Subject: Two-armed barista robot for our coffee bars

We run pour-over coffee bars in stations and shopping centres, and can't find staff for the long opening hours. We need a fixed two-armed robot, with its worktop, that brews in front of customers. One hand handles the kettle and carafes, and the other the dosing cup and drippers. We would take 120 a year.

It works twelve hours a day. Each hand must lift 3 kg, grip things up to 75 mm wide and reach 800 mm from its shoulder. A hand that holds still may move no more than 0.5 mm while the other works. A power cut must not drop anything. Staff on either side must be able to stop it at once, water included.

The torso may be 750 mm across and rise 750 mm above the counter; moving arms may pass higher. The worktop must fit 2.0 x 1.3 m. Everything together may weigh 130 kg. It stands on our bar's steel frame, 60 mm below the counter surface, which we'll drill to your plan.

We supply 230 V from a 10 A socket, and the rating is 1,100 W. Near-boiling drinking water comes at 3 bar through 10 mm tube, rinse water through 8 mm hose. Waste hoses fit 16 mm spigots. The one-litre kettle must fill within 25 s. We need rinse places for three carafes (206 mm tall), places for three drippers (96 mm discs) and one brewing place. Splashes and daily wiping are normal. Our other hand tools have ISO 9409-1-50-4-M6 flanges.

We aim at EUR 30,000 each, and want spares from you for ten years, down to a single joint.

We know you have machining, sheet metal, welding, printing and joinery, and suppliers for castings, forgings, extrusions, mouldings, springs and electronics.

**Design reasoning**

**Where the shoulders go**

I place the stations first, since they set the arms. The brewing place is in front of the torso, carafes and kettle on one side, drippers on the other. The outer carafe is the farthest job: its neck lies 246 mm sideways, 567 mm forward and 439 mm below its shoulder joint J2, or 758 mm away. That agrees with the 800 mm asked for.

Two arms standing on the counter would free their first joints from gravity, but their feet and cables would stand among the wet stations. Arms hung from above fail on height: with J2 still 473 mm above the counter and 267 mm from J2 to the arm's foot, the foot is at 740 mm, and any beam above it breaks the 750 mm limit. So both arms grow sideways from a central torso, turned 15 degrees towards the customer. The price is that J1 now carries gravity as well as J2.

Each arm has six axes, so that a kettle can be carried upright and then tipped. J2 to J3 is 289 mm and J3 to J5 351 mm, measured straight. With the wrist and hand, the grip reaches about 0.95 m. Both arms are the same article, not a mirrored pair. That means five link castings to tool instead of ten, which serves the price.

**Three sizes of joint**

The payload pulls with 3 x 9.81 = 29.4 N. Fully stretched and level, it asks J2 for 29.4 x 0.95 = 28 N m. I estimate the arm's own moving mass at 12.5 kg with a mean lever of 0.35 m, which adds 43 N m. J1 sees about the same 71 N m.

| Joints | Need at worst | Joint's rating, average / peak | Motor through 101:1 at about 65% |
|---|---|---|---|
| J1, J2 | about 71 N m | 64 / 95 N m | 1.0 N m gives 65 |
| J3 | about 38 N m | 50 / 70 N m | 0.8 N m gives 52 |
| J4, J5 | about 12 N m | 14 / 36 N m | 0.25 N m gives 16 |
| J6 | about 3 N m | 14 / 36 N m | 0.25 N m gives 16 |

A size 17 gear at J1 and J2 has a peak of only 70 N m, so they get size 20. At J3 the payload alone asks for 29.4 x 0.66 = 19 N m, above the 14 N m that size 14 bears all day, so it gets size 17. J6 needs torque only for things held off its axis, such as the kettle by its handle; it shares the smallest module to save another set of parts.

I buy strain wave gears, frameless motors, brakes and bearings, and make the housings, shafts and flanges. Complete bought arms would be quicker, but I couldn't promise single joints for ten years. The crossed rollers in each gear unit carry the link. A spring-applied brake on each motor shaft slips at 91, 61 or 25 N m at the joint: above the load, below the gear's peak. That answers the power cut.

The round aluminium pieces are turned. Housings and shields get their bearing seat and their stator bore or pilot in one chucking, so that these run true. The motor shafts are hardened stainless steel, because a seal lip runs on them.

**Links that hold the joints**

At 120 robots we need 1,200 links a year in five shapes. Carbon lay-up would be lighter but needs handwork and bonded metal seats on each one. Die casting would need five costly tools for 240 pieces a year each. I choose sand-cast A356 with walls of 3.1 to 3.8 mm, and mill the module seats directly in the casting. The links are heavier for it, and J1 and J2 pay. A snap-in cap in each link opens the way to the screws behind it.

**Hands**

A parallelogram linkage keeps the fingers parallel without exposed slides, which would collect coffee grounds. A lead screw pulls a crosshead back with 500 N. Each finger then presses with 500 / 2 x 16 / 55 = 73 N, and two rubber pads at a friction of 0.6 hold 88 N, three times the payload. The pads open to 86 mm. The M6 x 1 screw locks itself, so the grip stays shut without power. The crosshead's block slides in grooves in the body and keeps uneven finger forces off the screw. The hand mounts on the ISO flange, so the customer's other tools fit too.

**A stiff spine in a soft shell**

The shells carry no arm load. A 100 x 100 x 5 mm steel column stands on an 8 mm base plate, 650 mm across. Both arms stretched forward load the column with roughly 170 N m. Its section modulus is about 54,000 mm³, so the stress is 3 MPa: stiffness decides here, not strength. Four of the eight M10 bar bolts therefore stand close round the column. Above it, two 15 mm aluminium shoulder plates carry the arms, and a 12 mm web between them keeps them from swaying sideways.

The four large shells are moulded in ABS V0, since mains parts lie inside the torso. Printed shells of this size would have to be joined from pieces, and their seams would show. The moulds must be spread over several years. Small curved covers are printed in PA12, where a tool wouldn't pay. All printed parts of the torso are of a grade rated V0 at their thinnest wall, 2 mm, because plain PA12 would leave gaps in the V0 shell round the mains parts. The skirt's flanges turn up 10 mm behind the waist seam, and a baffle stands behind the vents, so splashes run back out.

**Worktop and water**

The worktop is 1,780 x 1,150 mm and 25 mm thick, about 1.75 m² after the torso's opening. In stone that is 118 kg, nearly the whole mass limit. In ordinary plywood it is about 30 kg, which with screen and light curtain would bring the whole to 134 kg, 4 over the limit. So it is routed from ash-veneered plywood with a poplar core, which at 450 kg/m³ makes it about 20 kg. Aluminium pads carry the stations. At the brewing place the fork's underside is at 244 mm and the carafe's top at 224 mm, which leaves 20 mm to slide it in.

A 2 mm restrictor at 3 bar gives a speed of 24.5 m/s, and with a flow factor of 0.62 about 2.9 l/min. A litre takes about 21 s. An insert with 49 mm² of open area slows the jet to 1 m/s. A PTFE hose carries the water inside the tap's tube, so the tube isn't itself a hot pipe.

I count on the bar's own valve to dose the rinse water, which the buyer has still to confirm. Our stop buttons don't reach that valve. The bar's rinse hose therefore runs through a second valve, screwed under the worktop. It is closed at rest and gets its current through the safety relay, as the tap's valve does.

**Leads through twelve hollow joints**

One 24 V pair feeds J1's board, and a second runs through J1's bore to J2's board and on from board to board. A serial pair links all the boards. The leads are loose cores, held at both ends, and twist over 230 mm at J1 and 360 mm at J4. J6 has a slip ring. A service loop, at least 35 mm longer than the taut way, lets each module be plugged in before it enters its seat. Each arm has its own 500 W supply and controller, which caps the arm at about 445 W to keep the mains draw within the rating.

Two stop buttons on the flanks act on a safety relay. It stops the arms and shuts the valves of tap and rinse line at once, and drops the arms' supply half a second later. The buttons sit on steel posts welded to the base plate, so a blow misses the shell.

**Building and reaching it again**

The frame is welded and coated, then gets shoulder plates, web and top plate. Stops and electrics follow, then the arm bases with J1, the shells, the arms link by link, and the hands. The worktop is fitted out on the bench and pushed round the skirt from the front. For service, a rear hatch opens on breaker, fuses and relay. Each cowl is held by one screw and slides up the shoulder, so chest and back come off round the arms.

**Check against the request**

- Lift 3 kg: met for moving, with the load held on the fingers' rubber pads. Near full stretch J1 and J2 need about 71 N m against 64 N m average and 95 N m peak, so they may pass there but not work there all day. Heating over a twelve-hour day is to be tested.
- Twelve hours a day: life not shown. For gears, twisting leads and the hands' screws it must be worked out from a day's moves, then tested.
- Reach 800 mm: met, about 950 mm.
- Grip 75 mm: met, 86 mm.
- Still hand within 0.5 mm: estimated at 0.1 to 0.2 mm from the other arm's weight. Its acceleration and the give of the bar's frame aren't in that; they must be worked out, and the whole is to be tested.
- Nothing dropped in a power cut: met by brakes, which hold 91, 61 and 25 N m against about 71, 38 and 12 N m, and by self-locking screws; to be proved on the first robot.
- Stops on both sides, water included: missed until the buttons stand outside the light curtain named below. Their circuit stops the arms, the tap and the rinse line.
- Torso 750 mm across and high: met, 650 mm and about 676 mm.
- Worktop 2.0 x 1.3 m: met, 1.78 x 1.15 m.
- Mass 130 kg: estimated 105 kg, 72 for the robot and 33 for worktop, fixtures and ware; the cast links may bring it to about 113 kg. The screen and light curtain aren't counted in that. A screen 1.78 m long, 0.75 m high and of 5 mm polycarbonate weighs 1.78 x 0.75 x 5 x 1.2 = 8 kg, and the curtain perhaps 3 kg, so the sum is 124 kg. That is only 6 kg under the limit and rests on estimates, so it isn't shown yet. All is to be weighed, and the base plate, at 21 kg the heaviest piece, lightened if the sum comes out over.
- 230 V, 1,100 W: not shown yet. The supplies could give 2 x 500 + 100 = 1,100 W. Their losses come on top: at about 90% efficiency the draw would reach 1,100 / 0.9 = 1,220 W, which misses the rating. So the controllers cap each arm at about (1,100 x 0.9 - 100) / 2 = 445 W, at some cost in speed. That uses up the whole rating on an assumed efficiency, so the mains draw is to be measured and the cap set by it.
- Kettle in 25 s: met by calculation, about 21 s. Near-boiling water can flash into steam behind the restrictor and flow more slowly, so the filling is to be timed, and the restrictor widened if need be.
- Frame height, hoses, ware places and tool flange: met, with the base plate's underside 60 mm below the counter, 8 mm push-in sockets, 16 mm spigots, three wells, three dripper places, one brewing place and four M6 on a 50 mm circle. Only the heater's 10 mm tube still lacks a coupling to the valve's 10 mm stub.
- Splashes and wiping: to be tested.
- Spares down to a joint: the layout allows it, but ten years aren't secured until the bought parts have supply agreements.
- EUR 30,000: not costed, which must be done before release. The identical arms, sand castings and printed small covers serve it.

Weak spots: there are no torque sensors, so collisions are found from motor current. That is too little beside people and near-boiling water: a clear screen must part the arms from the customers, and a light curtain on the safety relay must guard the open sides. Its distance depends on the stopping time, and both add to the mass. The stop and reset buttons on the torso would lie behind the curtain, where a hand that reaches for them breaks the beam, so they must move outside it. Still to be worked out are the screen's place and height against the arms' sweep, the gap through which the coffee is served, the curtain's distance from a measured stopping time, and from that the buttons' places. No outside hard stops guard the harness, only software limits; hard stops or safety-rated limits must still be designed. And the bar's frame must lie under all eight bolts, which is to be asked of the buyer with the drilling plan.

Still missing from the model that follows:

- Before release: screen and light curtain, stop and reset buttons outside it, guard for the harness, coupling for the heater's tube.

design.py (build123d, millimetres) builds the pieces and their assembly, and ends with product, the parts list, where each made piece names the folder of its shop programs. Its other words: bodies: what moves as one, the first standing still; joins: how the copies of a body hold; joints: a tree, each at 0 in the pose drawn; stops: copies that meet at the end of a range; loops: pins that close a linkage; couples: gears, screws, belts and cables; cables: drawn only; order: each copy with the way it comes from, and how far; show: about six seconds of the product at work; stands: false if it is held, hung or bolted down; mounted: what a wall, door or bench holds; yearly: how many are made in a year; spec: the ratings, loads, sizes and flows of such a product; drives: what moves each axis; tools: tool points with their payload; tolerances: datums, sizes and fits that matter, by piece. Part 1 of 5:

FILE: design.py
"""Dual-arm pour-over coffee robot: a bell-shaped torso, two six-axis arms, two linkage grippers and the worktop that they serve."""
import math
from collections import defaultdict
from functools import cache
from itertools import accumulate
from types import SimpleNamespace as Sizes

from build123d import *


FOOT_TO_J2 = 267
UPPER = (53.5, 284.5)  # J2 to J3: across, along
FORE = (77.5, 342.5)  # J3 to J5
WRIST = (76, 97)  # J5 to the tool flange
RANGES = [(-360, 360), (-118, 120), (-225, 11), (-360, 360), (-97, 180), (-360, 360)]
POSE = {"right": [149, -15, -88, 114, 115, -68], "left": [111, -16, -39, 247, 21, -146]}
SHOULDER = (226, 473)  # middle of the part of J1's band that shows: out from the centre, above the counter
SHOULDER_YAW, BAND_TO_J2 = 15, 114
SHOULDER_R, BIG_R, MID_R, SMALL_R = 47, 45, 42, 37.5  # barrels of J1 and J2, of J3, of J4, of J5 and J6
WALLS, STOCK = {"Shoulder": 3.3, "Upper arm": 3.6, "Elbow": 3.3, "Forearm": 3.1, "Wrist": 3.3}, 1.5  # of the cast link bodies, and what they keep for machining
MOUTH = [-148.5, 35, 27, 125, -17, 30]  # where each joint module seats, along its own axis
BAND, NARROW_BAND, GAP = 38, 12, 0.5
STEP = BAND + 2 * GAP  # from one link's mouth to the next one's
PLATE, PLATE_EDGE, PLATE_WALL = 34, 20, 3.8  # the flat bridges of upper arm and elbow
UPPER_STUB, ELBOW_STUB = 105, 75
WRIST_TOP, WRIST_BACK, WRIST_EDGE = 47, 43, 16
CAP_R, CAP_SEAT = 22, 20.5  # a link is cast in one piece, so a flush cap gives the way to its screws

# Rows of the flowing bodies: a point (y, s) of the inner line, one of the outer line, half the width, how full the inner and the outer half are
SHOULDER_ROWS = [(47, -109.5, -47, -109.5, 47, 2, 2), (47, -94, -47, -94, 47, 2, 2), (42, -78, -47.5, -76, 46.3, 2, 2), (32.5, -63, -49.5, -55, 45.2, 2.1, 2),
                 (25, -53, -54, -28, 45.2, 2.1, 2.2), (23, -49.5, -57, 2, 46.2, 2, 2.4), (24, -48, -51, 31, 47, 2, 2.3), (25.5, -47.3, -23, 46, 47, 2, 2.1),
                 (29, -47, 6, 47, 47, 2, 2), (35, -47, 35, 47, 47, 2, 2)]
# The upper arm runs straight on from its stub and hooks over to the elbow: two more numbers shift its lines sideways
UPPER_ROWS = [(76, 44.7, 76, -44.7, 44.7, 2, 2, 0, 0), (52, 44.7, 45, -44.7, 44.7, 2, 2, 0, 0), (39, 44.8, 10, -44.7, 44.7, 2, 2, 0, 0),
              (35, 45.4, -24, -44, 44.7, 2, 2.1, 0, 0), (33, 47, -42, -29, 44.7, 2, 2.4, -1, 0), (31.5, 50, -46, 5, 44.5, 2.1, 2.6, -3, -2),
              (31, 58, -46, 45, 43, 2.2, 2.4, -8, -10), (29, 85, -48, 85, 42, 2.2, 2.2, -15, -20), (21, 112, -54, 120, 41, 2.2, 2.1, -17, -28),
              (9, 132, -62, 155, 42, 2.1, 2.2, -11, -32), (5, 139, -66, 188, 44, 2, 2.6, -5, -25), (6, 141.3, -57, 218, 45, 2, 2.6, -1, -12),
              (9, 142.3, -28, 230.5, 45, 2, 2, 0, -4), (16, 142.3, 2, 232.3, 45, 2, 2, 0, 0), (27, 142.3, 27, 232.3, 45, 2, 2, 0, 0)]
ELBOW_ROWS = [(68, 41.7, 68, -41.7, 41.7, 2, 2), (54, 41.7, 40, -41.7, 41.7, 2, 2), (47, 41.8, 8, -41.7, 41.7, 2, 2), (44.5, 42.2, -22, -39, 42, 2, 2.1),
              (43, 43, -38, -22, 42, 2, 2.2), (42.3, 44.3, -42, 5, 42, 2, 2.1), (42, 46.5, -42, 29, 42, 2, 2), (42, 50, -42, 50, 42, 2, 2)]
FOREARM_ROWS = [(42, 178.5, -42, 178.5, 42, 2, 2), (42, 164, -42.5, 160, 42, 2, 2), (38, 147, -48, 141, 41.5, 2.1, 2), (22, 132, -59, 124, 40, 2.4, 2.1),
                (-8, 120, -71, 110, 37, 2.8, 2.2), (-34, 105, -81, 93, 34, 3, 2.4), (-52, 82, -88, 73, 32, 3, 2.6), (-59, 56, -91, 52, 33, 3, 2.8),
                (-59, 43, -91, 28, 35.5, 2.6, 3.2), (-56, 39, -91, -2, 37.3, 2.1, 3.4), (-53, 37.8, -87, -27, 37.5, 2, 2.8), (-48, 37.5, -66, -36.9, 37.5, 2, 2.1),
                (-38, 37.5, -44, -37.5, 37.5, 2, 2), (-28, 37.5, -29, -37.5, 37.5, 2, 2), (-17, 37.5, -17, -37.5, 37.5, 2, 2)]

# ---- Torso. Heights count from the counter.
COUNTER, BASE_D, BASE_T = 60, 650, 8  # the base lies under the counter
PARTING, SHELL, SEAM_GAP = 90, 3, 2  # the shells part at the widest line
# Rows of the bell: its front (y, z), its back (y, z), half its width
BELL_ROWS = [(-278, -60, 300, -60, 266), (-250, 45, 295, 45, 266), (-220, 150, 288, 150, 260), (-187, 255, 280, 255, 245), (-146, 360, 272, 360, 218),
             (-106, 445, 266, 462, 185), (-65, 522, 261, 560, 141), (-22, 590, 258, 647, 93)]
NECK_ROW = (2, 613, 257, 655, 80)
BELL_FULL = (2.15, 1.9)
SEAM_HIGH, SEAM_LOW, SEAM_X = 375, 335, (112, 151)  # the waist seam dips under the camera
HEAD_BAND, HEAD_TILT, HEAD_RISE = 22, 5.5, 26
EYE, EYE_Z, EYE_Y, EYE_T = (86, 20), 371, -129, 2
LENSES, LENS_D = (-32, -12, 20), 10  # projector, colour and depth camera
COWL_R, COWL_OFF, TRIM = 89, (25, 28), 3.5  # the cowl's root circle lies behind and above J1's axis
COWL_SWELL = 0.28
STOP_AT, STOP_FIELD = (268, 116, 66), (48, -4, 150)  # the button's seat; its black field: depth, bottom, top
STOP_POST, STOP_POST_X, STOP_SCREWS = (25, 50, 3), 244, (-27, 27)  # the steel channel behind it: depth, width, wall; its web's face; the screws above and below the button
BACK_PULL = 12  # the back leaves its mould so many degrees upward
REAR_WALL = 3.6  # the rear skirt is thicker, for the melt to run round its openings
FLANGE, FOOT_RIM = 22, 18  # the shells turn in at the waist and out at the base
UPSTAND = 10  # the skirts' flanges turn up again behind the seam, and so shed what runs in
VENTS, BAFFLE = (120, 4, 410, 12, 6), (9, 2, 16)  # in the back: length, width, the lowest one's height, pitch, count; behind them: gap, wall, overlap
PORT_WINDOW, PORT_Y = (94, -42, 90), 262  # half width, bottom, top

# ---- Frame inside the torso
COLUMN, COLUMN_WALL, COLUMN_Y, DECK_T = 100, 5, 60, 8
FOOT_Z = BASE_T - COUNTER
DECK_Z = SEAM_HIGH - SEAM_GAP / 2 - SHELL  # the top of the deck carries the skirt's flange
SHOULDER_PLATE = (136, 15, 70)  # width, thickness, height above J1
WEB, WEB_Y = (92, 12), -3  # the web between the shoulder plates: width, thickness; its middle
CAMERA_LEAD_Z, CAMERA_LEAD_WAY = 400, 24  # the camera's lead, and the hole for its plug in the web
TOP_T, PANEL_T, PANEL = 4, 2, (330, -30, 345)  # equipment panels: width, bottom, top
SHELF_Z = SHOULDER[1] + SHOULDER_PLATE[2] + TOP_T
HEAD_POST, HEAD_POSTS = 60, [(x, y) for y in (50, 130) for x in (-30, 30)]
WAIST_SCREWS = [(x, PARTING + y) for y in (-20, 20) for x in (-200, 200)]
ARM_FOOT, FOOT_T, FOOT_PCD, FOOT_PILOT, BASE_TUBE = 126, 8, 110, 70, 2 * SHOULDER_R
RAIL_Z, RAIL_L = 268, 300
HATCH, HATCH_LAP, HATCH_T = (146, 176, 352), 6, 2.5  # the opening in the rear skirt: half width, bottom, top; the cover's overlap and wall
HATCH_POST, HATCH_POSTS = 150, [(0, 193), (0, 338)]

# ---- Joint modules. z = 0 is the face on which a module seats, and +z points to its output.
# rated is the average torque that the gear bears all day, peak what it bears at start and stop; with 65% efficiency the motors give 65, 52 and 16 N m all day.
# washer is the wave washer's free height and its force in N: it holds the shaft on its rear bearing against the wave generator's thrust.
# slip is the brake's torque on the motor shaft. At the joints it is 91, 61 and 25 N m: more than arm and payload ask, less than the gears' peaks.
LARGE = Sizes(name="Large", frame=17, gear=80, pcd=74, screws=12, spline=60, spline_pcd=54, spline_screws=16, teeth=43, gear_top=33, case=66, motor=60, stack=18, coil=4.5, air=43, rotor=33,
              shaft=25, bearing=37, seal=32, bore=20, tube=17, tube_bore=15, tube_bearing=23, o_ring=45, rim_o_ring=65, output=66, hub=82, plate=7, link_pcd=31, link_screws=8, link_screw="M5x16",
              dowel_pcd=44, lug=4, lug_pcd=58, rated=50, peak=70, slip=0.6, washer=(2.2, 160))
SMALL = Sizes(name="Small", frame=14, gear=70, pcd=64, screws=8, spline=50, spline_pcd=44, spline_screws=8, teeth=35, gear_top=31, case=56, motor=50, stack=8, coil=4, air=35, rotor=26,
              shaft=20, bearing=32, seal=26, bore=16, tube=15, tube_bore=13, tube_bearing=21, o_ring=37, rim_o_ring=55, output=56, hub=69, plate=5, link_pcd=30, link_screws=4, link_screw="M5x12",
              dowel_pcd=30, lug=3, lug_pcd=49, rated=14, peak=36, slip=0.25, washer=(2.5, 80))
# J1 and J2 both lift the whole arm: they have the large module with a longer motor and the next size of gear. Their peak is set by the drive's 21 A.
# gear, pcd, spline and spline_pcd are the stock sizes of hat-type strain wave units of size 14, 17 and 20.
HEAVY = Sizes(**vars(LARGE) | dict(name="Heavy", frame=20, gear=90, pcd=84, spline=70, spline_pcd=62, teeth=51, stack=22, o_ring=54, rim_o_ring=75, output=76, hub=86, lug_pcd=67,
                                   rated=64, peak=95, slip=0.9))
HEAVY_OWN = ("motor housing", "bearing shield", "output flange", "link hub", "motor shaft", "output tube", "stator", "windings", "rotor", "flexspline", "circular spline", "wave generator",
             "O-ring", "rim O-ring", "brake", "brake disc")
MODULES = [HEAVY, HEAVY, LARGE, SMALL, SMALL, SMALL]
CLOCKING = [0, 0, 0, 0, 0, 45]  # each module's leads leave towards the link that feeds it
RATIO, SPEED = 101, 180  # 100 to 1 gears whose circular spline is the output
CASE_FLANGE, GEAR_Z, RACE_Z, OUTPUT_Z, HUB_Z = 4, 7, 24, 42, 31
GEAR_PILOT, DIAPHRAGM_Z = 1.5, GEAR_Z + 2.5  # the gear sits on its rigid rim, and its diaphragm waves 1 clear of the shield
SEAT_L, TIP_ROOM, BEARING_W, FRONT_BEARING_Z, ROTOR_Z = 7, 2.5, 7, -4, -5
SPRING_Z, SEAL_Z = FRONT_BEARING_Z + BEARING_W, 4  # a wave washer lies between the front bearing and the seal's shoulder
TUBE_BEARING_W, FLOAT = 4, 1  # the rear bearing alone locates the shaft; the tube's bearing slides in the wave generator, so far from its shoulder
LINK_PIN, PIN_DEPTH, BAND_SCREW_Z, BAND_WALL = 5, 5, 35, 1.2
BRAKE_D, BRAKE_H, POST_PCD, POST_H, LEAD_R = 53, 11, 46, 16, 22.5
BRAKE_FLANGE, BRAKE_GAP, DISC_T = 2, 0.5, 2.2  # seated on its shoulder, the disc runs so far from the brake on each side; the lengths before it scatter by 0.25
DISC_Z = -BRAKE_FLANGE - BRAKE_GAP  # that shoulder, from the housing's rear
RING_Z, NONIUS_T = -BRAKE_H - 4, 1.6  # the motor ring's face, from the housing's rear; the output ring stands so much nearer to the board
NONIUS_D, NONIUS_CHIP_R, MOTOR_TRACK = 29.5, 11.24, (31, 38.6)  # the output ring and its sensor's place; the motor ring's magnet
MOTOR_POLES, MOTOR_CHIP = 16, (20, 36)  # the rotor's and the ring's poles; the sensor's radius and angle: just outside the track, the field in the board's plane turns evenly, at 50 to 59 mT
BOARD_D, BOARD_HOLE, BOARD_T = 54, 13.4, 1.6
SINK_D, SINK_BORE, SINK_T, HEAT_PAD_T, HEAT_PAD_GAP = 58, 40, 4, 1, 0.8
for m in (HEAVY, LARGE, SMALL):
    m.stack_z = ROTOR_Z - 2 - m.stack  # the stator's seat
    m.rear_bearing_z = m.stack_z - 5 - BEARING_W
    m.rear_z = m.rear_bearing_z - 1
    m.ring_z = m.rear_z + RING_Z
    m.board_z = m.rear_z - BRAKE_FLANGE - POST_H
    m.tube_bearing_z = m.gear_top - 1 - TUBE_BEARING_W
    m.nose_z = m.tube_bearing_z - FLOAT - 1  # the shaft's front end
    m.race = m.spline + 2.4  # the bore of the gear's rim
    m.hub_top = OUTPUT_Z + m.plate
    m.lug_top = m.hub_top + m.lug + 3

# ---- Gripper. z = 0 is the tool flange (ISO 9409-1-50-4-M6), the jaws move along y.
TOOL_L, TOOL_PCD, TOOL_PILOT, ADAPTER_T = WRIST[1] - MOUTH[5] - STEP, 50, 31.5, 10
OUTER_PIVOT, INNER_PIVOT, FINGER_LINK, LEVER, PIN = (35, 56), (20, 78), 55, 16, 4
JAW_OPEN, JAW_SHUT = 40, -8  # angle of the links to the tool's axis
JAW_POSE = {"right": 40, "left": 19}
CORE_T, LINK_T, CARRIER_T, COVER_T, COVER_EDGE, SIDE_PLAY = 13, 12, 22, 10, 4, 0.2
HAND_OUTLINE = [(42, ADAPTER_T), (51, 62, 150), (51, 112, 12)]
CORE_OUTLINE = [(41, ADAPTER_T), (50, 62, 150), (50, 95, 6)]  # the carriers pass over it, between the covers
CORE_WINDOWS, COVER_WALL = [(17, 26, 19, 57), (16, 20, 38, 73.5), (22, 8, 31, 28)], 2.5  # width, height, middle of the windows that lighten the cheeks
COVER_SCREWS = [(s * y, z) for y, z in ((36, 20), (44, 56), (43, 89)) for s in (-1, 1)]
HAND_MOTOR, HAND_MOTOR_L, CROSSHEAD_H, HAND_SOCKET, TOOL_SOCKET_Z = 35, 26, 15, (CORE_T / 2, 45.2, 28), -18.5
CROSSHEAD_TRAVEL = LEVER * math.sin(math.radians((JAW_OPEN - JAW_SHUT) / 2))  # each way from the pivots' line
# The crosshead's block slides in a groove of each cheek, and keeps uneven finger forces off the lead screw: thick, wide, long; its play; the radius at its root
GUIDE, GUIDE_PLAY, GUIDE_ROOT = (20, 12, 24), 0.06, 3.2
WIRING_POCKET, SERVO_PLUG, SERVO_SOCKET = (11, 23, 10), (4, 7, 7.5), 4  # beside the motor, open to the lid: deep, long, high; the servo's plug, and how deep it sits
HAND_GEARED = (24, 20)  # the servo's motor stands behind its gearbox, inside adapter and tool flange
HAND_FORCE, HAND_SPEED = 500, 9  # at the crosshead. A finger presses with 500 / 2 x 16 / 55 = 73 N, and two rubber pads carry 2 x 0.6 x 73 = 88 N
TONGUE, FINGER_FACE, FINGER_TIP, FINGER_SCREWS = (-17, -9, 52), -27.15, 128, (38, 47)  # in the carrier, from its outer pin
FINGER_ROOT, GRIP_PAD, NUT_POCKET = 32.5, (20, 38, 1.5), (7.3, 4.2)  # the pad's face is the finger's face, and covers the nuts' pockets
CUP, CUP_AT, CUP_GRIP = (63, 78, 108), 97, 28  # the dosing cup: bottom, top, height; along the finger; above its bottom

# ---- Worktop and fixtures. A pad is (x, y, length, width, turn): a round-ended aluminium plate with a bevelled rim.
WORKTOP, WORKTOP_T, APRON, REBATE = (-1000, 780, -810, 340), 25, 20, 8  # the part of the bar that the arms serve
PAD_T, BEVEL, TOP_INSET, INLAY_T = 8, 5, 9, 4
PADS = {"Tray": (-427, -596, 520, 200, 0), "Brew": (0, -465, 360, 174, 90), "Rack": (398, -586, 512, 226, 0), "Shelf": (390, -615, 418, 130, 0),
        "Rest": (501, -380, 166, 166, 0), "Kettle": (-757, -255, 186, 186, 0)}
STATION_PITCH, WELL_D, WELL_FLOOR, SHELF_TOP, SHELF_HOLE = 155, 104, -43, 133, 66
PLATFORM, PLATFORM_Y, DRAIN = (138, 10), -565, (140, 104, -357)
POST_Y, POST_W, POST_DEEP, POST_TOP, FORK = -468, 36, 34, 264, (88, 58, 244, 276)
POST_EDGE, FORK_FRONT = 10, 14
RACK_POST = (468, -672, 32, 12)  # x, y, width, thickness
PLINTH = (46, 44, 6)
KETTLE_SEAT, KETTLE_Z, SPOUT_GUIDE = (160, 32), 28, (11, 5, 52)  # the seat's rim; its floor; the guide's gap, prongs and top
TAP_X, TAP_TUBE, TAP_Z, TAP_BEND, TAP_END, TAP_FOOT, TAP_BEVEL, TAP_COVER = -897, (25, 30, 2), 280, 75, -718, (70, 56, 6), 3, (90, 3)
SPIGOT, SPIGOT_BORE, SPIGOT_END = 16, 12, 2 - COUNTER  # for the bar's hoses
WELL_WALL, RINSE_SEAT, RINSE_TIP, RINSE_BORE = 2.5, -38, -10, 4  # the boss that the rinse nozzle stands on; the nozzle's tip and bore
RINSE_THROAT = (2, 4)  # in the nozzle's stem: across, long. It keeps the flow within what the well drains, and the jet from lifting the carafe
ROSETTE, FUNNEL_D, FUNNEL_WALL = ((7, 30, 6, 0), (9, 58, 10, 0), (7, 86, 14, 0), (5, 110, 14, 0.5)), 124, 2.5  # rings of holes: size, circle, count, turn in pitches
CARAFE_H, DRIPPER_H, DRIPPER_DISC = 206, 92, 96
CARAFE = [(40, 0), (54, 12), (56.5, 32), (46, 72), (32, 108), (28.5, 128), (31, 155), (41.5, CARAFE_H)]


# ---- Sketches and bodies that several pieces use
def polar(r, degrees):
    return r * math.cos(math.radians(degrees)), r * math.sin(math.radians(degrees))


def circle_of(pcd, count, start=0):
    return [polar(pcd / 2, start + 360 * k / count) for k in range(count)]


def chamfered(points):
    """The corners of an outline, with two in the place of each whose third number is negative."""
    out = []
    for before, p, after in zip(points[-1:] + points[:-1], points, points[1:] + points[:1]):
        cut = -p[2] if len(p) > 2 and p[2] < 0 else 0
        out += [tuple(p[i] + (q[i] - p[i]) * cut / math.dist(p[:2], q[:2]) for i in (0, 1)) for q in (before, after)] if cut else [p]
    return out


def profile(points, plane=Plane.XY):
    """A closed outline; a third number rounds that corner, or chamfers it if it is negative."""
    points = chamfered(points)
    face = Face(Wire.make_polygon([(p[0], p[1], 0) for p in points]))
    for p in points:
        if len(p) > 2:
            face = face.fillet_2d(p[2], [min(face.vertices(), key=lambda v: math.hypot(v.X - p[0], v.Y - p[1]))])
    return face.moved(plane.location)


def both_sides(points):
    """An outline that is symmetric about its second axis, from one half."""
    return [*points, *((-p[0], *p[1:]) for p in reversed(points))]


def rounded(width, height, r, at=(0, 0), plane=Plane.XY):
    return profile([(at[0] + x * width / 2, at[1] + y * height / 2, r) for x, y in ((-1, -1), (1, -1), (1, 1), (-1, 1))], plane)


def half_section(points):
    """The sketch of a round piece: (radius, z)."""
    return profile(points, Plane.XZ)


def ring_section(bore, outside, z0, z1):
    return half_section([(bore / 2, z0), (outside / 2, z0), (outside / 2, z1), (bore / 2, z1)])


def rod(d, z0, z1, at=Location()):
    return Solid.make_cylinder(d / 2, abs(z1 - z0), Plane.XY.offset(min(z0, z1))).moved(at)


def block(xs, ys, zs, at=Location()):
    return Solid.make_box(*(abs(b - a) for a, b in (xs, ys, zs)), Plane((min(xs), min(ys), min(zs)))).moved(at)


def place(origin, z, x=None):
    return Plane(origin, x_dir=x, z_dir=z).location


CLEARANCE = {2: 2.4, 3: 3.4, 4: 4.5, 5: 5.5, 6: 6.6}
PITCH = {2: 0.4, 3: 0.5, 4: 0.7, 5: 0.8, 6: 1, 8: 1, 10: 1.5, 12: 1, 14: 1, 22: 1.5}
HEAD = {2: 3.8, 3: 5.5, 4: 7, 5: 8.5, 6: 10}
DOWN = (0, 0, -1)


def holes(kind, d, spots, depth, along=DOWN, through=True, sink=0, head=None):
    """Like holes. kind: plain, reamed, tapped, or clear for a screw of size d. sink: the depth of a counterbore for the head, or negative for a countersink."""
    return [Sizes(kind=kind, d=CLEARANCE[d] if kind == "clear" else d, screw=d, at=tuple(at), along=tuple(along), depth=depth, through=through, sink=sink,
                  head=sink > 0 and (head or HEAD[d] + 0.5)) for at in spots]


def on(z, spots):
    return [(*p, z) for p in spots]


def cutters(hole_list):
    """The solids that the holes take away. A blind thread is drilled three pitches deeper."""
    out = []
    for h in hole_list:
        r, lead = h.d / 2, 1 if h.through else 0.5
        top = [(h.head / 2, -lead), (h.head / 2, h.sink), (r, h.sink)] if h.sink > 0 else [(r, -lead)]
        if h.sink < 0:
            top = [(1.12 * h.screw + lead, -lead), (r, 1.12 * h.screw - r)]
        end = [(r, h.depth + 0.3 * h.through), (0, h.depth + (0.3 if h.through else 0.6 * r))]
        if h.kind == "tapped" and not h.through:
            core, deep = r - PITCH[h.d] / 2, h.depth + 3 * PITCH[h.d]
            end = [(r, h.depth), (core, h.depth), (core, deep), (0, deep + 0.6 * core)]
        out.append(Solid.revolve(half_section([(0, -lead), *top, *end]), 360, Axis.Z).moved(place(h.at, h.along)))
    return out


def threads(hole_list):
    return [{"male": False, "d": h.d, "pitch": PITCH[h.d], "from": h.at, "to": tuple(Vector(h.at) + Vector(h.along) * h.depth)} for h in hole_list if h.kind == "tapped"]


def smooth_ring(points):
    """A closed curve through 24 points, in three arcs."""
    way = lambda k: ((points[(k + 1) % 24] - points[k - 1]) * 8 - (points[(k + 2) % 24] - points[k - 2])) / 12
    return Wire([Edge.make_spline((points + points[:1])[k:k + 9], [way(k), way((k + 8) % 24)], parameters=list(range(9)), scale=False) for k in (0, 8, 16)])


def hoop_points(a, b, half, full=(2, 2), widest=0.5):
    """A section from the point a to the point b, 2 x half wide along x. full: 2 is an ellipse, 3 fuller."""
    a, b = Vector(a), Vector(b)
    middle, points = a + (b - a) * widest, []
    for k in range(24):
        c, s = polar(1, 15 * k)
        n = full[c < 0]
        grow = (abs(c) ** n + abs(s) ** n) ** (-1 / n)
        points.append(middle + ((a if c >= 0 else b) - middle) * abs(c * grow) + Vector(half * s * grow, 0, 0))
    return points


def hoop(*sizes):
    return smooth_ring(hoop_points(*sizes))


def even(rows, step=8):
    """Rows at even steps, on curves that pass through the given ones and never overshoot them."""
    runs = [(math.dist(a[:2], b[:2]) + math.dist(a[2:4], b[2:4])) / 2 for a, b in zip(rows, rows[1:])]
    rates = [[(v - u) / h for u, v in zip(a, b)] for a, b, h in zip(rows, rows[1:], runs)]
    slopes = [rates[0], *([2 * p * q / (p + q) if p * q > 0 else 0 for p, q in zip(a, b)] for a, b in zip(rates, rates[1:])), rates[-1]]
    starts, count, out = [0, *accumulate(runs)], round(sum(runs) / step), []
    for i in range(count + 1):
        s = starts[-1] * i / count
        k = max(j for j in range(len(runs)) if starts[j] <= s)
        t, h = (s - starts[k]) / runs[k], runs[k]
        out.append([(1 + 2 * t) * (1 - t) ** 2 * a + t * (1 - t) ** 2 * h * p + t * t * (3 - 2 * t) * b + t * t * (t - 1) * h * q
                    for a, b, p, q in zip(rows[k], rows[k + 1], slopes[k], slopes[k + 1])])
    return out


def flowing(rows, wall=0.0, at=Location()):
    """The smooth body through the rows of a link; with a wall, the room inside it, which runs 1 past both ends."""
    grid = [hoop_points(*(((*row, 0, 0)[7 + i], *row[2 * i:2 * i + 2]) for i in (0, 1)), row[4], row[5:7]) for row in even(rows)]
    hoops, last = [], len(grid) - 1
    for k, ring in enumerate(grid):
        centre, moved = sum(ring, Vector()) / 24, []
        square = (ring[0] - ring[12]).cross(ring[6] - ring[18]).normalized()
        for j, p in enumerate(ring):
            along = grid[min(k + 1, last)][j] - grid[max(k - 1, 0)][j]
            along = along if 0 < k < last else square * math.copysign(1, square.dot(along))
            normal = along.cross(ring[(j + 1) % 24] - ring[j - 1]).normalized()
            moved.append(p + normal * math.copysign(wall, normal.dot(centre - p)) + along * (bool(wall) * ((k == last) - (k == 0))))
        hoops.append(smooth_ring(moved))
    return Solid.make_loft(hoops).moved(at)


def barrel(r, z0, z1, edge, at=Location()):
    """A cylinder whose end at z1 is rounded."""
    return Solid.revolve(half_section([(0, z0), (r, z0), (r, z1, edge), (0, z1)]), 360, Axis.Z).moved(at)


def bridge(r0, r1, to, y0, wall=0.0):
    """The flat, round-ended plate that joins a joint's output at the origin to the stub at (x, z) = to."""
    length = math.hypot(*to)
    lean, r0, r1 = math.degrees(math.acos((r0 - r1) / length)), r0 - wall, r1 - wall
    a, (u, v) = polar(r0, lean), polar(r1, lean)
    b, flip = (length + u, v), lambda p: (p[0], -p[1])
    rim = Wire([Edge.make_line(a, b), Edge.make_three_point_arc(b, (length + r1, 0), flip(b)), Edge.make_line(flip(b), flip(a)), Edge.make_three_point_arc(flip(a), (-r0, 0), a)])
    plate = Solid.extrude(Face(rim), (0, 0, PLATE - 2 * wall))
    plate = plate.fillet(PLATE_EDGE - wall, plate.edges().group_by(Axis.Z)[-1])
    return plate.moved(place((0, y0 + wall, 0), (0, 1, 0), (to[0], 0, to[1])))


# ---- Frames of the links, of the joint modules (z out of the link that holds the motor) and of the hands
SIDES = {"right": -1, "left": 1}
SEATS = [place((0, 0, MOUTH[0]), (0, 0, 1), (1, 0, 0)), place((0, MOUTH[1], 0), (0, 1, 0), (0, 0, 1)),
         place((UPPER[0], MOUTH[2], UPPER[1]), (0, 1, 0), (UPPER[0], 0, UPPER[1] - UPPER_STUB)), place((FORE[0], 0, -MOUTH[3]), (0, 0, -1), (0, -1, 0)),
         place((0, MOUTH[4], 0), (0, 1, 0), (0, 0, -1)), place((WRIST[0], 0, -MOUTH[5]), (0, 0, -1), (1, 0, 0))]  # in the link before the joint
ORIGINS = [Pos(), Pos(), Pos(UPPER[0], 0, UPPER[1]), Pos(FORE[0], 0, -FORE[1]), Pos(), Pos(WRIST[0], 0, -WRIST[1])]  # of each link in the one before
OUTPUTS = [origin.inverse() * seat for origin, seat in zip(ORIGINS, SEATS)]  # the same frames in the link after the joint


def link_frames(side):
    x, y = polar(1, -SHOULDER_YAW)
    axis = Vector(SIDES[side] * x, y, 0)
    frames = [place(Vector(SIDES[side] * SHOULDER[0], 0, COUNTER + SHOULDER[1]) + axis * BAND_TO_J2, axis, (0, 0, 1))]
    for seat, output, angle in zip(SEATS, OUTPUTS, POSE[side]):
        frames.append(frames[-1] * seat * Rot(Z=angle) * output.inverse())
    return frames


LINKS = {side: link_frames(side) for side in SIDES}
HANDS = {side: LINKS[side][6] * Rot(Y=180) for side in SIDES}
ON_COUNTER = Pos(0, 0, COUNTER)


# ---- Skins of the links: the outer body; with a wall, the room inside
@cache
def shoulder_skin(wall=0.0):
    return flowing(SHOULDER_ROWS, wall)


@cache
def upper_arm_skin(wall=0.0):
    stub = place((0, 0, UPPER_STUB), (UPPER[0], 0, UPPER[1] - UPPER_STUB), (UPPER[1] - UPPER_STUB, 0, -UPPER[0]))
    rows = UPPER_ROWS if not wall else [(UPPER_ROWS[0][0] + 4, UPPER_ROWS[0][1], UPPER_ROWS[0][2] + 4, *UPPER_ROWS[0][3:]), *UPPER_ROWS[1:]]
    return bridge(SHOULDER_R, BIG_R, (0, UPPER_STUB), MOUTH[1] + STEP, wall and PLATE_WALL) + flowing(rows, wall, stub)


@cache
def elbow_skin(wall=0.0):
    rows = ELBOW_ROWS if not wall else [(ELBOW_ROWS[0][0] + 4, ELBOW_ROWS[0][1], ELBOW_ROWS[0][2] + 4, *ELBOW_ROWS[0][3:]), *ELBOW_ROWS[1:]]
    return bridge(BIG_R, MID_R, (FORE[0], -ELBOW_STUB), MOUTH[2] + STEP, wall and PLATE_WALL) + flowing(rows, wall, Pos(FORE[0], 0, -ELBOW_STUB) * Rot(Y=180))


@cache
def forearm_skin(wall=0.0):
    return flowing(FOREARM_ROWS, wall)


@cache
def wrist_skin(wall=0.0):
    r, edge, y0 = SMALL_R - wall, WRIST_EDGE - wall, MOUTH[4] + NARROW_BAND + 2 * GAP
    ends = [(0, WRIST_TOP, -SMALL_R, SMALL_R), (WRIST[0], SMALL_R, 4 - MOUTH[5], SMALL_R)]
    inset = wall + 0.4
    web = Solid.make_loft([profile([(y0 + 1 + inset, low + inset), (top - inset, low + inset, edge), (top - inset, high - inset, edge), (y0 + 1 + inset, high - inset)],
                                   Plane.YZ.offset(x)).outer_wire() for x, top, low, high in ends], ruled=True)
    return barrel(r, y0 + wall, WRIST_TOP - wall, edge, Rot(X=-90)) + web + barrel(r, wall - MOUTH[5], WRIST_BACK - wall, edge, Pos(WRIST[0], 0, 0))


# ---- Skin of the torso
def bell_hoop(row, wall=0.0, lift=0.0):
    (y0, z0, y1, z1, half), lean = row, 1.1 * wall
    a, b = Vector(0, y0 + lean, z0 + lift), Vector(0, y1 - wall, z1 + lift)
    return hoop(a, b, half - lean, BELL_FULL, (PARTING - a.Y) / (b.Y - a.Y))


@cache
def bell(wall=0.0):
    """The torso from under the counter to the neck; with a wall, the room inside, open at the top."""
    hoops = [bell_hoop(row, wall) for row in BELL_ROWS]
    body = Solid.make_loft(hoops) + Solid.make_loft([hoops[-1], bell_hoop(NECK_ROW, 1.3 * wall, 0.4 * wall)], ruled=True)
    return body.solid()


def arm_root(side):
    """On J1's axis in the middle of the part of its band that shows, in the torso's coordinates: x up, z along the arm."""
    return ON_COUNTER.inverse() * LINKS[side][0] * Pos(0, 0, -BAND_TO_J2)


def cowl_frame(side):
    return arm_root(side) * Pos(COWL_OFF[1], -SIDES[side] * COWL_OFF[0], 0)


@cache
def cowl_skin(wall=0.0):
    """The left cowl: it swells from the band to its root circle on the bell, and runs on a little into it."""
    frame, out, strands = cowl_frame("left"), Plane(cowl_frame("left")).z_dir, []
    for x, y in circle_of(2, 24):
        start = (frame * Pos((COWL_R - 1.2 * wall) * x, (COWL_R - 1.2 * wall) * y, 0)).position
        root = min((p for p, _ in bell().find_intersection_points(Axis(start, -out))), key=lambda p: (p - start).length)
        r = SHOULDER_R + 2.8 - wall
        tip = (frame * Pos(r * x - COWL_OFF[1], r * y + COWL_OFF[0], -4 - wall)).position
        strands.append((root, (root + tip) / 2 + out * (COWL_SWELL * (start - tip).cross(out).length), tip))
    rings = [[root * (1 - t) ** 2 + swell * 2 * t * (1 - t) + tip * t * t for root, swell, tip in strands] for t in (-0.2, 0.1, 0.4, 0.7, 1)]
    side = Shell.make_loft([smooth_ring(ring) for ring in rings])
    hub = Vertex(sum(rings[0], Vector()) / 24 - out * 45)
    return Solid(Shell([*side.faces(), *Shell.make_loft([smooth_ring(rings[0]), hub], ruled=True).faces(), Face(smooth_ring(rings[-1]))]))


def head_plane(tilt, lift):
    return Plane((0, NECK_ROW[0], NECK_ROW[1] + lift), x_dir=(1, 0, 0), z_dir=(0, *polar(1, 90 + tilt)))


NECK = head_plane(math.degrees(math.atan2(NECK_ROW[3] - NECK_ROW[1], NECK_ROW[2] - NECK_ROW[0])), 0)
BRIM = head_plane(HEAD_TILT, HEAD_BAND)  # where band and cap meet


def head_hoop(inset=0.0, lift=0.0, size=1.0, plane=BRIM):
    """The head's oval."""
    length = (NECK_ROW[2] - NECK_ROW[0]) / plane.y_dir.Y
    a, b = (plane.from_local_coords((0, length / 2 + size * (y - length / 2), lift)) for y in (inset, length - inset))
    return hoop(a, b, size * (NECK_ROW[4] - inset), BELL_FULL, (PARTING - NECK_ROW[0]) / (NECK_ROW[2] - NECK_ROW[0]))


def dome(inset, z0, z1, top):
    """The head cap's body: upright from z0 to z1, then crowned."""
    steps = [(1, 0), (0.92, 0.2), (0.8, 0.43), (0.65, 0.65), (0.48, 0.82), (0.3, 0.93), (0.1, 1)]
    hoops = [head_hoop(inset, z1 + (top - z1) * rise, size) for size, rise in steps]
    return Solid.make_loft([head_hoop(inset, z0), hoops[0]], ruled=True) + Solid.make_loft(hoops)


# ---- Joint module: the pieces that are made. m is HEAVY, LARGE or SMALL.
def turned(outline, hole_list=()):
    with BuildPart() as piece:
        revolve(half_section(outline), Axis.Z)
        if hole_list:
            add(cutters(hole_list), mode=Mode.SUBTRACT)
    return piece.part


def gear_screws(m):
    """The long screws hold a module in its link. Two short ones keep it together before that; their tips stand in two holes of the seat, so that it fits one way only."""
    spots, short = circle_of(m.pcd, m.screws, 180 / m.screws), (0, m.screws // 2 - 1)
    return [p for k, p in enumerate(spots) if k not in short], [spots[k] for k in short]


def spline_screws(m):
    return circle_of(m.spline_pcd, m.spline_screws, 180 / m.spline_screws)


POSTS, LEAD_WAY = circle_of(POST_PCD, 3, 90), polar(LEAD_R, 270)


def link_screws(m):
    """Their friction carries the joint's peak torque: at 6 kN each, 112 N m for eight and 54 N m for four."""
    return circle_of(m.link_pcd, m.link_screws, 180 / m.link_screws)


def link_dowels(m):
    """They set the joint's zero, and fit one way only."""
    return circle_of(m.dowel_pcd, 4)[:2]


def lug_spots(m):
    """Four screws and a dowel lock a hub to its link's casting."""
    return circle_of(m.lug_pcd, 4, 45), [polar(m.lug_pcd / 2, 180)]


def motor_housing(m):
    stator, floor, seat = m.motor / 2 + 0.025, m.rear_bearing_z + BEARING_W - 1, m.bearing / 2 + 0.005
    outline = [(stator, CASE_FLANGE, -0.5), (m.gear / 2 - 0.02, CASE_FLANGE), (m.gear / 2 - 0.02, 0), (m.case / 2 - 0.02, 0), (m.case / 2 - 0.02, -5), (m.case / 2 - 1, -7),
               (m.case / 2 - 1, m.rear_z, -0.5), (seat - 2, m.rear_z), (seat - 2, m.rear_bearing_z), (seat, m.rear_bearing_z), (seat, floor, -0.5), (stator - 1, floor), (stator - 1, m.stack_z), (stator, m.stack_z)]
    long, short = gear_screws(m)
    return outline, [*holes("clear", 3, on(CASE_FLANGE, long), CASE_FLANGE), *holes("tapped", 3, on(CASE_FLANGE, short), CASE_FLANGE),
                     *holes("tapped", 3, on(m.rear_z, POSTS), floor - m.rear_z, (0, 0, 1)), *holes("plain", 4.5, on(m.rear_z, [LEAD_WAY]), m.stack_z - m.rear_z, (0, 0, 1))]


def make_motor_housing(m):
    return turned(*motor_housing(m))


def o_ring_sizes(d):
    """Bore, outside and depth of the groove."""
    return d - 0.5, d + 2.5, 0.78


def o_ring_groove(d, z, way):
    bore, outside, depth = o_ring_sizes(d)
    return ring_section(bore, outside, z, z + depth * way)


def bearing_shield(m):
    seat, pilot, spigot, top = m.bearing / 2 + 0.005, m.motor / 2 - 0.01, m.race / 2 - 0.015, GEAR_Z + GEAR_PILOT
    outline = [(m.seal / 2, top, -0.3), (spigot, top, -0.3), (spigot, GEAR_Z), (m.gear / 2 - 0.02, GEAR_Z), (m.gear / 2 - 0.02, CASE_FLANGE), (pilot, CASE_FLANGE),
               (pilot, 1.5, -0.4), (seat + 1.9, 1.5), (seat + 1.9, FRONT_BEARING_Z), (seat, FRONT_BEARING_Z, -0.4), (seat, SEAL_Z), (m.seal / 2, SEAL_Z)]
    return outline, holes("clear", 3, on(GEAR_Z, sum(gear_screws(m), [])), GEAR_Z - CASE_FLANGE)


def make_bearing_shield(m):
    """Between housing and gear: it carries the front bearing and the shaft seal, and centres and seals the gear's rim."""
    with BuildPart() as shield:
        add(turned(*bearing_shield(m)))
        revolve(o_ring_groove(m.rim_o_ring, GEAR_Z, -1), Axis.Z, mode=Mode.SUBTRACT)
    return shield.part


def shaft_seats(m):
    """The ground seats, (diameter, from, to), of wave generator, seal and front bearing, rotor, rear bearing, brake hub and encoder ring."""
    return [(m.shaft - 0.97, m.nose_z - 8, m.nose_z), (m.shaft + 0.01, FRONT_BEARING_Z, m.nose_z - 8), (m.rotor - 0.05, m.stack_z - 2, ROTOR_Z),
            (m.shaft + 0.01, m.rear_z + DISC_Z, m.rear_bearing_z + BEARING_W), (m.shaft - 0.98, m.ring_z + 4.5, m.rear_z + DISC_Z), (m.shaft - 2.04, m.ring_z + 2, m.ring_z + 4.5)]


def motor_shaft(m, stock=0.0):
    """The wave generator is pressed on, 0.03 tight; rotor, brake hub and encoder ring are bonded against their shoulders. stock is left for grinding."""
    nose, front, rotor, rear, brake, ring = (Sizes(r=d / 2 + stock, low=low, high=high) for d, low, high in shaft_seats(m))
    step, collar, lead = m.shaft / 2 + 1.5, m.rotor / 2 + 1, -0.25
    return [(m.bore / 2, nose.high), (nose.r, nose.high, lead), (nose.r, nose.low), (front.r, front.high, lead), (front.r, front.low), (step, front.low), (step, rotor.high),
            (rotor.r, rotor.high, lead), (rotor.r, rotor.low), (collar, rotor.low), (collar, rotor.low - 1.5), (step, rotor.low - 1.5), (step, rear.high), (rear.r, rear.high),
            (rear.r, rear.low, lead), (brake.r, brake.high), (brake.r, brake.low, lead), (ring.r, ring.high), (ring.r, ring.low, lead), (m.bore / 2, ring.low)], []


def make_motor_shaft(m):
    return turned(*motor_shaft(m))


def output_flange(m):
    top, pocket, tube = m.gear_top, m.spline / 2 + 0.02, m.tube / 2 + 0.025
    outline = [(tube, OUTPUT_Z, -0.5), (m.output / 2 - 0.02, OUTPUT_Z, -0.6), (m.output / 2 - 0.02, top - 3), (pocket, top - 3, -0.4), (pocket, top), (tube, top, -0.3)]
    web = OUTPUT_Z - top
    return outline, [*holes("clear", 3, on(OUTPUT_Z, spline_screws(m)), web, sink=web - 3.8), *holes("tapped", 5, on(OUTPUT_Z, link_screws(m)), web),
                     *holes("reamed", LINK_PIN - 0.02, on(OUTPUT_Z, link_dowels(m)), PIN_DEPTH + 0.5, through=False)]


def make_output_flange(m):
    """The links' screws end in the gear's grease: like all screws of the arm they are set with a sealing thread locker."""
    with BuildPart() as flange:
        add(turned(*output_flange(m)))
        revolve(o_ring_groove(m.o_ring, m.gear_top, 1), Axis.Z, mode=Mode.SUBTRACT)
    return flange.part


def tube_seats(m):
    """The ground seats, (diameter, from, to), of the output flange and of the bearing, on either side of the collar."""
    return [(m.tube, m.gear_top, OUTPUT_Z), (m.tube + 0.01, m.tube_bearing_z - 1, m.tube_bearing_z + TUBE_BEARING_W)]


def output_tube(m, stock=0.0):
    """The bearing slips over the relieved length, and is pressed only its own width, up to the collar. The encoder ring stops on the end."""
    (flange, bearing), bore = (Sizes(r=d / 2 + stock, low=low, high=high) for d, low, high in tube_seats(m)), m.tube_bore / 2
    collar, relief = m.tube / 2 + 0.9, m.tube / 2 - 0.15
    return [(bore, flange.high, -0.4), (flange.r, flange.high, -0.3), (flange.r, flange.low), (collar, flange.low), (collar, bearing.high), (bearing.r, bearing.high), (bearing.r, bearing.low),
            (relief, bearing.low - 0.8), (relief, m.ring_z, -0.2), (bore, m.ring_z, -0.3)], []


def make_output_tube(m):
    """Runs back through the shaft: it guards the harness, whose plugs pass its bore, and carries the output encoder's ring."""
    return turned(*output_tube(m))


def band_screw_hole(m):
    return holes("tapped", 2, [(0, m.hub / 2 - 0.02, BAND_SCREW_Z)], (m.hub - m.output) / 2, (0, -1, 0))


def link_hub(m):
    r, pilot, (screws, dowel) = m.hub / 2 - 0.02, m.output / 2 + 0.02, lug_spots(m)
    outline = [(r, m.hub_top, -0.8), (r, HUB_Z, -0.5), (pilot, HUB_Z, -0.5), (pilot, OUTPUT_Z), (10, OUTPUT_Z), (10, m.hub_top, -0.8)]
    return outline, [*holes("clear", 5, on(m.hub_top, link_screws(m)), m.plate), *holes("reamed", LINK_PIN + 0.02, on(m.hub_top, link_dowels(m)), m.plate),
                     *holes("reamed", LINK_PIN - 0.02, on(m.hub_top, dowel), m.plate), *holes("clear", m.lug, on(OUTPUT_Z, screws), m.plate, (0, 0, 1), sink=m.lug + 0.2), *band_screw_hole(m)]


def make_link_hub(m):
    """Bonded and screwed into the next link; it sits over the output flange and carries the band."""
    return turned(*link_hub(m))


def joint_band(m, r):
    """It covers the gear and its screws; the cowl hides most of J1's."""
    seat, free = m.hub / 2 + 0.03, r - BAND_WALL
    outline = [(seat, GAP + BAND, -0.3), (r, GAP + BAND, -0.4), (r, GAP, -0.4), (free, GAP), (free, HUB_Z), (seat, HUB_Z)]
    return outline, holes("clear", 2, [(0, r, BAND_SCREW_Z)], r - seat + 0.2, (0, -1, 0), sink=r - seat - 1)


def make_joint_band(m, r):
    return turned(*joint_band(m, r))


def narrow_band():
    return [(SMALL.gear / 2 + 0.5, GAP + NARROW_BAND), (SMALL_R, GAP + NARROW_BAND, -0.4), (SMALL_R, GAP, -0.4), (SMALL.gear / 2 + 0.05, GAP, -0.3), (SMALL.gear / 2 + 0.05, GEAR_Z),
            (SMALL.gear / 2 + 0.5, GEAR_Z)], []


def make_narrow_band():
    return turned(*narrow_band())


FOOT_FACE = -FOOT_TO_J2 - MOUTH[0]  # in J1's module
FOOT_SCREWS, COWL_SCREW_Z = circle_of(FOOT_PCD, 5), -6

def arm_base():
    bore, (long, short) = HEAVY.case / 2 + 0.02, gear_screws(HEAVY)
    outline = [(bore, 0, -0.5), (BASE_TUBE / 2, 0, -0.6), (BASE_TUBE / 2, FOOT_FACE + FOOT_T, -3), (ARM_FOOT / 2, FOOT_FACE + FOOT_T, -0.8), (ARM_FOOT / 2, FOOT_FACE, -0.5),
               (FOOT_PILOT / 2 - 0.03, FOOT_FACE), (FOOT_PILOT / 2 - 0.03, FOOT_FACE - 3, -0.4), (bore, FOOT_FACE - 3, -0.4)]
    return outline, [*holes("tapped", 3, on(0, long), 8, through=False), *holes("clear", 3, on(0, short), TIP_ROOM, through=False),
                     *holes("clear", 5, on(FOOT_FACE, FOOT_SCREWS), FOOT_T, (0, 0, 1)),
                     *(h for s in (-1, 1) for h in holes("tapped", 3, [(0, s * BASE_TUBE / 2, COWL_SCREW_Z)], BASE_TUBE / 2 - bore, (0, -s, 0)))]


def make_arm_base():
    return turned(*arm_base())


TOOL_SCREWS, TOOL_DOWEL = circle_of(TOOL_PCD, 4), polar(TOOL_PCD / 2, 45)


def socket_hole(at, depth):
    """The thread of an M8 socket, and the way for its lead behind it."""
    return [*holes("plain", 7, [at], depth, (0, -1, 0)), *holes("tapped", 8, [at], 10, (0, -1, 0), False)]


def tool_flange():
    """Its face is ISO 9409-1-50-4-M6. It takes the place of a link hub on J6."""
    m, out = SMALL, -TOOL_L - STEP
    r, pilot, seat = m.hub / 2 - 0.02, m.output / 2 + 0.02, out + OUTPUT_Z
    outline = [(TOOL_PILOT / 2 + 0.005, 0, -0.5), (SMALL_R, 0, -1), (SMALL_R, -TOOL_L, -0.4), (r, -TOOL_L), (r, out + HUB_Z, -0.5), (pilot, out + HUB_Z, -0.5), (pilot, seat), (9, seat),
               (9, -13), (TOOL_PILOT / 2 + 0.005, -13)]
    return outline, [*holes("clear", 5, on(0, link_screws(m)), -seat, sink=-seat - m.plate), *holes("tapped", 6, on(0, TOOL_SCREWS), 10, through=False),
                     *holes("reamed", 5.98, on(0, [TOOL_DOWEL]), 8, through=False), *holes("reamed", LINK_PIN + 0.02, [(-x, -y, seat) for x, y in link_dowels(m)], 6, (0, 0, 1), False),
                     *holes("tapped", 2, [(0, -r, out + BAND_SCREW_Z)], r - pilot, (0, 1, 0)), *socket_hole((0, SMALL_R, TOOL_SOCKET_Z), SMALL_R - 7)]


FLANGE_POCKET = (28, 13, 20, 24)  # three pockets under the gripper lighten it: radius, width, half their angle, depth


def flange_pockets():
    r, width, half, _ = FLANGE_POCKET
    return [SlotArc(Edge.make_three_point_arc(*(polar(r, middle + k * half) for k in (-1, 0, 1))), width, mode=Mode.PRIVATE).face() for middle in (135, 225, 315)]


def make_tool_flange():
    pockets = flange_pockets()
    with BuildPart() as flange:
        add(turned(*tool_flange()))
        extrude(pockets, FLANGE_POCKET[3], DOWN, mode=Mode.SUBTRACT)
    return flange.part


# ---- Joint module: the pieces that are bought
def roller_track(m, play=0.0):
    """One half of the square track of the crossed rollers, as it stands into the inner race."""
    r, z = m.spline / 2 + 1, (GEAR_Z + RACE_Z) / 2 + 1
    return [(r + 0.2 - play, z + 3 + play / 2), (r - 2.8 - 1.5 * play, z), (r + 0.2 - play, z - 3 - play / 2)]


def make_flexspline(m):
    """Hat-shaped flexspline, with the outer race and the rollers of the output bearing."""
    r, race = m.teeth / 2, m.race / 2
    return turned([(r - 1, DIAPHRAGM_Z), (race, DIAPHRAGM_Z), (race, GEAR_Z), (m.gear / 2, GEAR_Z), (m.gear / 2, RACE_Z, -0.4), (race, RACE_Z), *roller_track(m), (race, DIAPHRAGM_Z + 0.8),
                   (r - 0.4, DIAPHRAGM_Z + 0.8), (r - 0.4, m.gear_top - 1), (r - 1, m.gear_top - 1)], holes("clear", 3, on(RACE_Z, sum(gear_screws(m), [])), RACE_Z - GEAR_Z))


def spline_holes(m):
    return holes("tapped", 3, on(m.gear_top, spline_screws(m)), 7, through=False)


def make_circular_spline(m):
    """Circular spline, with the inner race of the output bearing."""
    r, race = m.teeth / 2 - 0.3, m.race / 2 - 0.1
    return turned([(r, DIAPHRAGM_Z + 2), (race, DIAPHRAGM_Z + 2), *roller_track(m, 0.1)[::-1], (race, RACE_Z), (m.spline / 2, RACE_Z), (m.spline / 2, m.gear_top, -0.3), (r, m.gear_top)], spline_holes(m))


def make_wave_generator(m):
    """The outer ring of the tube's bearing is a greased sliding fit in it, with room both ways."""
    z, bore, r, seat = m.nose_z, m.shaft / 2 - 0.5, m.teeth / 2 - 1.1, m.tube_bearing / 2 + 0.015
    top, floor = m.tube_bearing_z + TUBE_BEARING_W, m.tube_bearing_z - FLOAT
    return turned([(bore, z - 7.5, -0.3), (bore + 3, z - 7.5), (bore + 3, top - 8), (r, top - 8), (r, top), (seat, top, -0.3), (seat, floor), (m.bore / 2 + 0.9, floor), (m.bore / 2 + 0.9, z), (bore, z)])


def make_stator(m):
    with BuildPart() as stack:
        revolve(ring_section(m.air, m.motor, m.stack_z, m.stack_z + m.stack), Axis.Z)
        with Locations((0, 0, m.stack_z + m.stack / 2)), PolarLocations(m.air / 2, 18):
            Box(2.4, 1.2, m.stack, mode=Mode.SUBTRACT)  # slot mouths
    return stack.part


def make_windings(m):
    r0, r1 = m.air / 2 + 1.3, m.motor / 2 - 1.8
    with BuildPart() as windings:
        for z, way in ((m.stack_z, -1), (m.stack_z + m.stack, 1)):
            revolve(half_section([(r0, z), (r1, z), (r1, z + way * m.coil, -1.2), (r0, z + way * m.coil, -1.2)]), Axis.Z)
    return windings.part


def make_rotor(m):
    with BuildPart() as rotor:
        revolve(ring_section(m.rotor, m.air - 1.2, m.stack_z - 2, ROTOR_Z), Axis.Z)
    return rotor.part


def make_bearing_ring(bore, outside, width, inner):
    wall = 0.32 * (outside - bore)
    with BuildPart() as ring:
        revolve(ring_section(bore, bore + wall, 0, width) if inner else ring_section(bore + wall + 0.2, outside, 0, width), Axis.Z)
    return ring.part


def make_wave_washer(m):
    """Drawn as the room that its waves take, pressed on the front bearing's outer ring"""
    with BuildPart() as washer:
        revolve(ring_section(m.bearing - 4, m.bearing + 0.03, SPRING_Z, SEAL_Z), Axis.Z)
    return washer.part


def make_shaft_seal(m):
    return turned([(m.shaft / 2, 0.5), (m.seal / 2 - 1, 0.5), (m.seal / 2 - 1, 0), (m.seal / 2, 0), (m.seal / 2, 4), (m.seal / 2 - 1, 4), (m.seal / 2 - 1, 1.5), (m.shaft / 2 + 1, 1.5),
                   (m.shaft / 2 + 1, 3.5), (m.shaft / 2, 3.5)])


def make_o_ring(d):
    with BuildPart() as ring:
        Torus(d / 2 + 0.5, 0.5)
    return ring.part


def make_brake(m):
    """Flange, armature, springs and coil of the hollow brake. It is drawn from the housing's rear face, as are its disc and the encoder rings."""
    r, back = m.shaft / 2, DISC_Z - DISC_T - BRAKE_GAP
    with BuildPart() as brake:
        revolve(half_section([(r + 1, 0), (BRAKE_D / 2, 0), (BRAKE_D / 2, -BRAKE_H, -0.5), (r + 2.3, -BRAKE_H), (r + 2.3, back), (17.6, back), (17.6, -BRAKE_FLANGE), (r + 1, -BRAKE_FLANGE)]), Axis.Z)
        with Locations(*on(-BRAKE_FLANGE, POSTS)):
            Cylinder(4.8, BRAKE_H, align=(Align.CENTER, Align.CENTER, Align.MAX), mode=Mode.SUBTRACT)
        add(cutters(holes("clear", 3, on(0, POSTS), BRAKE_FLANGE)), mode=Mode.SUBTRACT)
        extrude(rounded(7, 12, 2, (0, -LEAD_R - 3.5)), BRAKE_H, DOWN, mode=Mode.SUBTRACT)  # the motor's leads
    return brake.part


def make_brake_disc(m):
    r = m.shaft / 2 - 0.47
    return turned([(r, DISC_Z), (17.2, DISC_Z), (17.2, DISC_Z - DISC_T), (r + 2.2, DISC_Z - DISC_T), (r + 2.2, RING_Z + 4.5), (r, RING_Z + 4.5)])


def make_motor_ring(m):
    z, r, (inside, outside) = RING_Z, m.shaft / 2 - 1, (d / 2 for d in MOTOR_TRACK)
    return turned([(inside, z), (outside, z), (outside, z + 3), (r + 2, z + 3), (r + 2, z + 4.5), (r, z + 4.5), (r, z + 2), (inside, z + 2)])


def make_output_ring(m):
    z, seat, bore = RING_Z, m.tube / 2 - 0.13, BOARD_HOLE / 2
    return turned([(bore, z - NONIUS_T, -0.3), (NONIUS_D / 2, z - NONIUS_T), (NONIUS_D / 2, z), (seat + 2, z), (seat + 2, z + 1.6), (seat, z + 1.6, -0.2), (seat, z), (bore, z)])


# ---- Drive board and what goes with it, in the board's coordinates: z = 0 is its underside, and +z points to the rear
RAIL_IN, RAIL_OUT, BUS_IN, BUS_OUT, MOTOR_PLUG, BRAKE_PLUG = (-14.6, 9.3), (-17.3, -2), (23.2, 0), (-11.4, -1.4), (0, -19.4), polar(22.6, 240)
RAIL_PITCH, MOTOR_PITCH, RAIL_PIN, MOTOR_PIN = 5, 3.5, 1.8, 1.9
PLUG_H, SIGNAL_PLUG_H, LEAD_H = 18, 6.3, BOARD_T + 15.8  # plugs as mated, with their potted solder cups; the cores are soldered square into the cups, and leave sideways without a bend
CORE, BUS, LEAD, PHASE = 2.4, 2, 3, 1.7  # a core of the rail, the bus pair, the tool's lead, a motor's lead
LEAD_NOTCH, GRIP_SPOTS = (13, -23.4), [(-0.8, -RAIL_PITCH / 2), (-0.8, RAIL_PITCH / 2), (2, 0)]
CLAMP_X, CLAMP_T, CLAMP_FOOT = -7.5, 3, 2


def rail_pins(at):
    return [(at[0], at[1] + s * RAIL_PITCH / 2) for s in (-1, 1)]


MOTOR_PINS = [(MOTOR_PLUG[0] + k * MOTOR_PITCH, MOTOR_PLUG[1]) for k in (-1, 0, 1)]


def make_drive_board(wired=True):
    """Its plugs face the rear, inside its outline, so that a module is plugged in first and then passes its seat. The two encoder chips on its underside face their rings."""
    width, edge = LEAD_NOTCH
    with BuildPart() as board:
        with BuildSketch():
            Circle(BOARD_D / 2)
            Circle(BOARD_HOLE / 2, mode=Mode.SUBTRACT)
            with Locations(*POSTS):
                Circle(1.6, mode=Mode.SUBTRACT)
            add(rounded(width, 10, 1, (0, edge - 5)), mode=Mode.SUBTRACT)
            for d, spots in ((RAIL_PIN, rail_pins(RAIL_IN) + rail_pins(RAIL_OUT)), (MOTOR_PIN, MOTOR_PINS)) if wired else ():
                with Locations(*spots):
                    Circle(d / 2, mode=Mode.SUBTRACT)
        extrude(amount=BOARD_T)
    return board.part


SINK_H = BRAKE_FLANGE + POST_H - HEAT_PAD_GAP


def sink_notches(grow=0.0):
    """For the three posts, for the motor ring's sensor, and for the motor's leads and the pins of their plug."""
    posts = [rounded(12, 7.4 + 2 * grow, 3.6, (POST_PCD / 2 - 2.5, 0)).moved(Rot(Z=angle)) for angle in (90, 210, 330)]
    sensor = rounded(12, 8 + 2 * grow, 3.2, (MOTOR_CHIP[0] - 2, 0)).moved(Rot(Z=MOTOR_CHIP[1]))
    return [*posts, sensor, rounded(LEAD_NOTCH[0] + 2 * grow, 12, 3.2, (0, 6 - BRAKE_D / 2))]


def heat_sink():
    r, bore = SINK_D / 2, BRAKE_D / 2 + 0.1
    return [(bore, -HEAT_PAD_GAP - SINK_H, -0.4), (r, -HEAT_PAD_GAP - SINK_H), (r, -HEAT_PAD_GAP, -0.4), (SINK_BORE / 2, -HEAT_PAD_GAP), (SINK_BORE / 2, -HEAT_PAD_GAP - SINK_T), (bore, -HEAT_PAD_GAP - SINK_T)]


def make_heat_sink():
    """A cup over the brake of J1 to J3. The board presses it on the housing through the pad, and so sheds its heat into the link."""
    with BuildPart() as sink:
        revolve(half_section(heat_sink()), Axis.Z)
        extrude(sink_notches(), SINK_T + 2, DOWN, mode=Mode.SUBTRACT)
    return sink.part


def heat_pad():
    outline = (disc(SINK_D) - disc(SINK_BORE + 0.6) - sink_notches(0.2)).face()
    return outline, -HEAT_PAD_GAP, HEAT_PAD_T, [], []


def make_heat_pad():
    """Heat-conducting sheet, drawn as cut: the board squeezes it by a fifth."""
    return plate(*heat_pad())
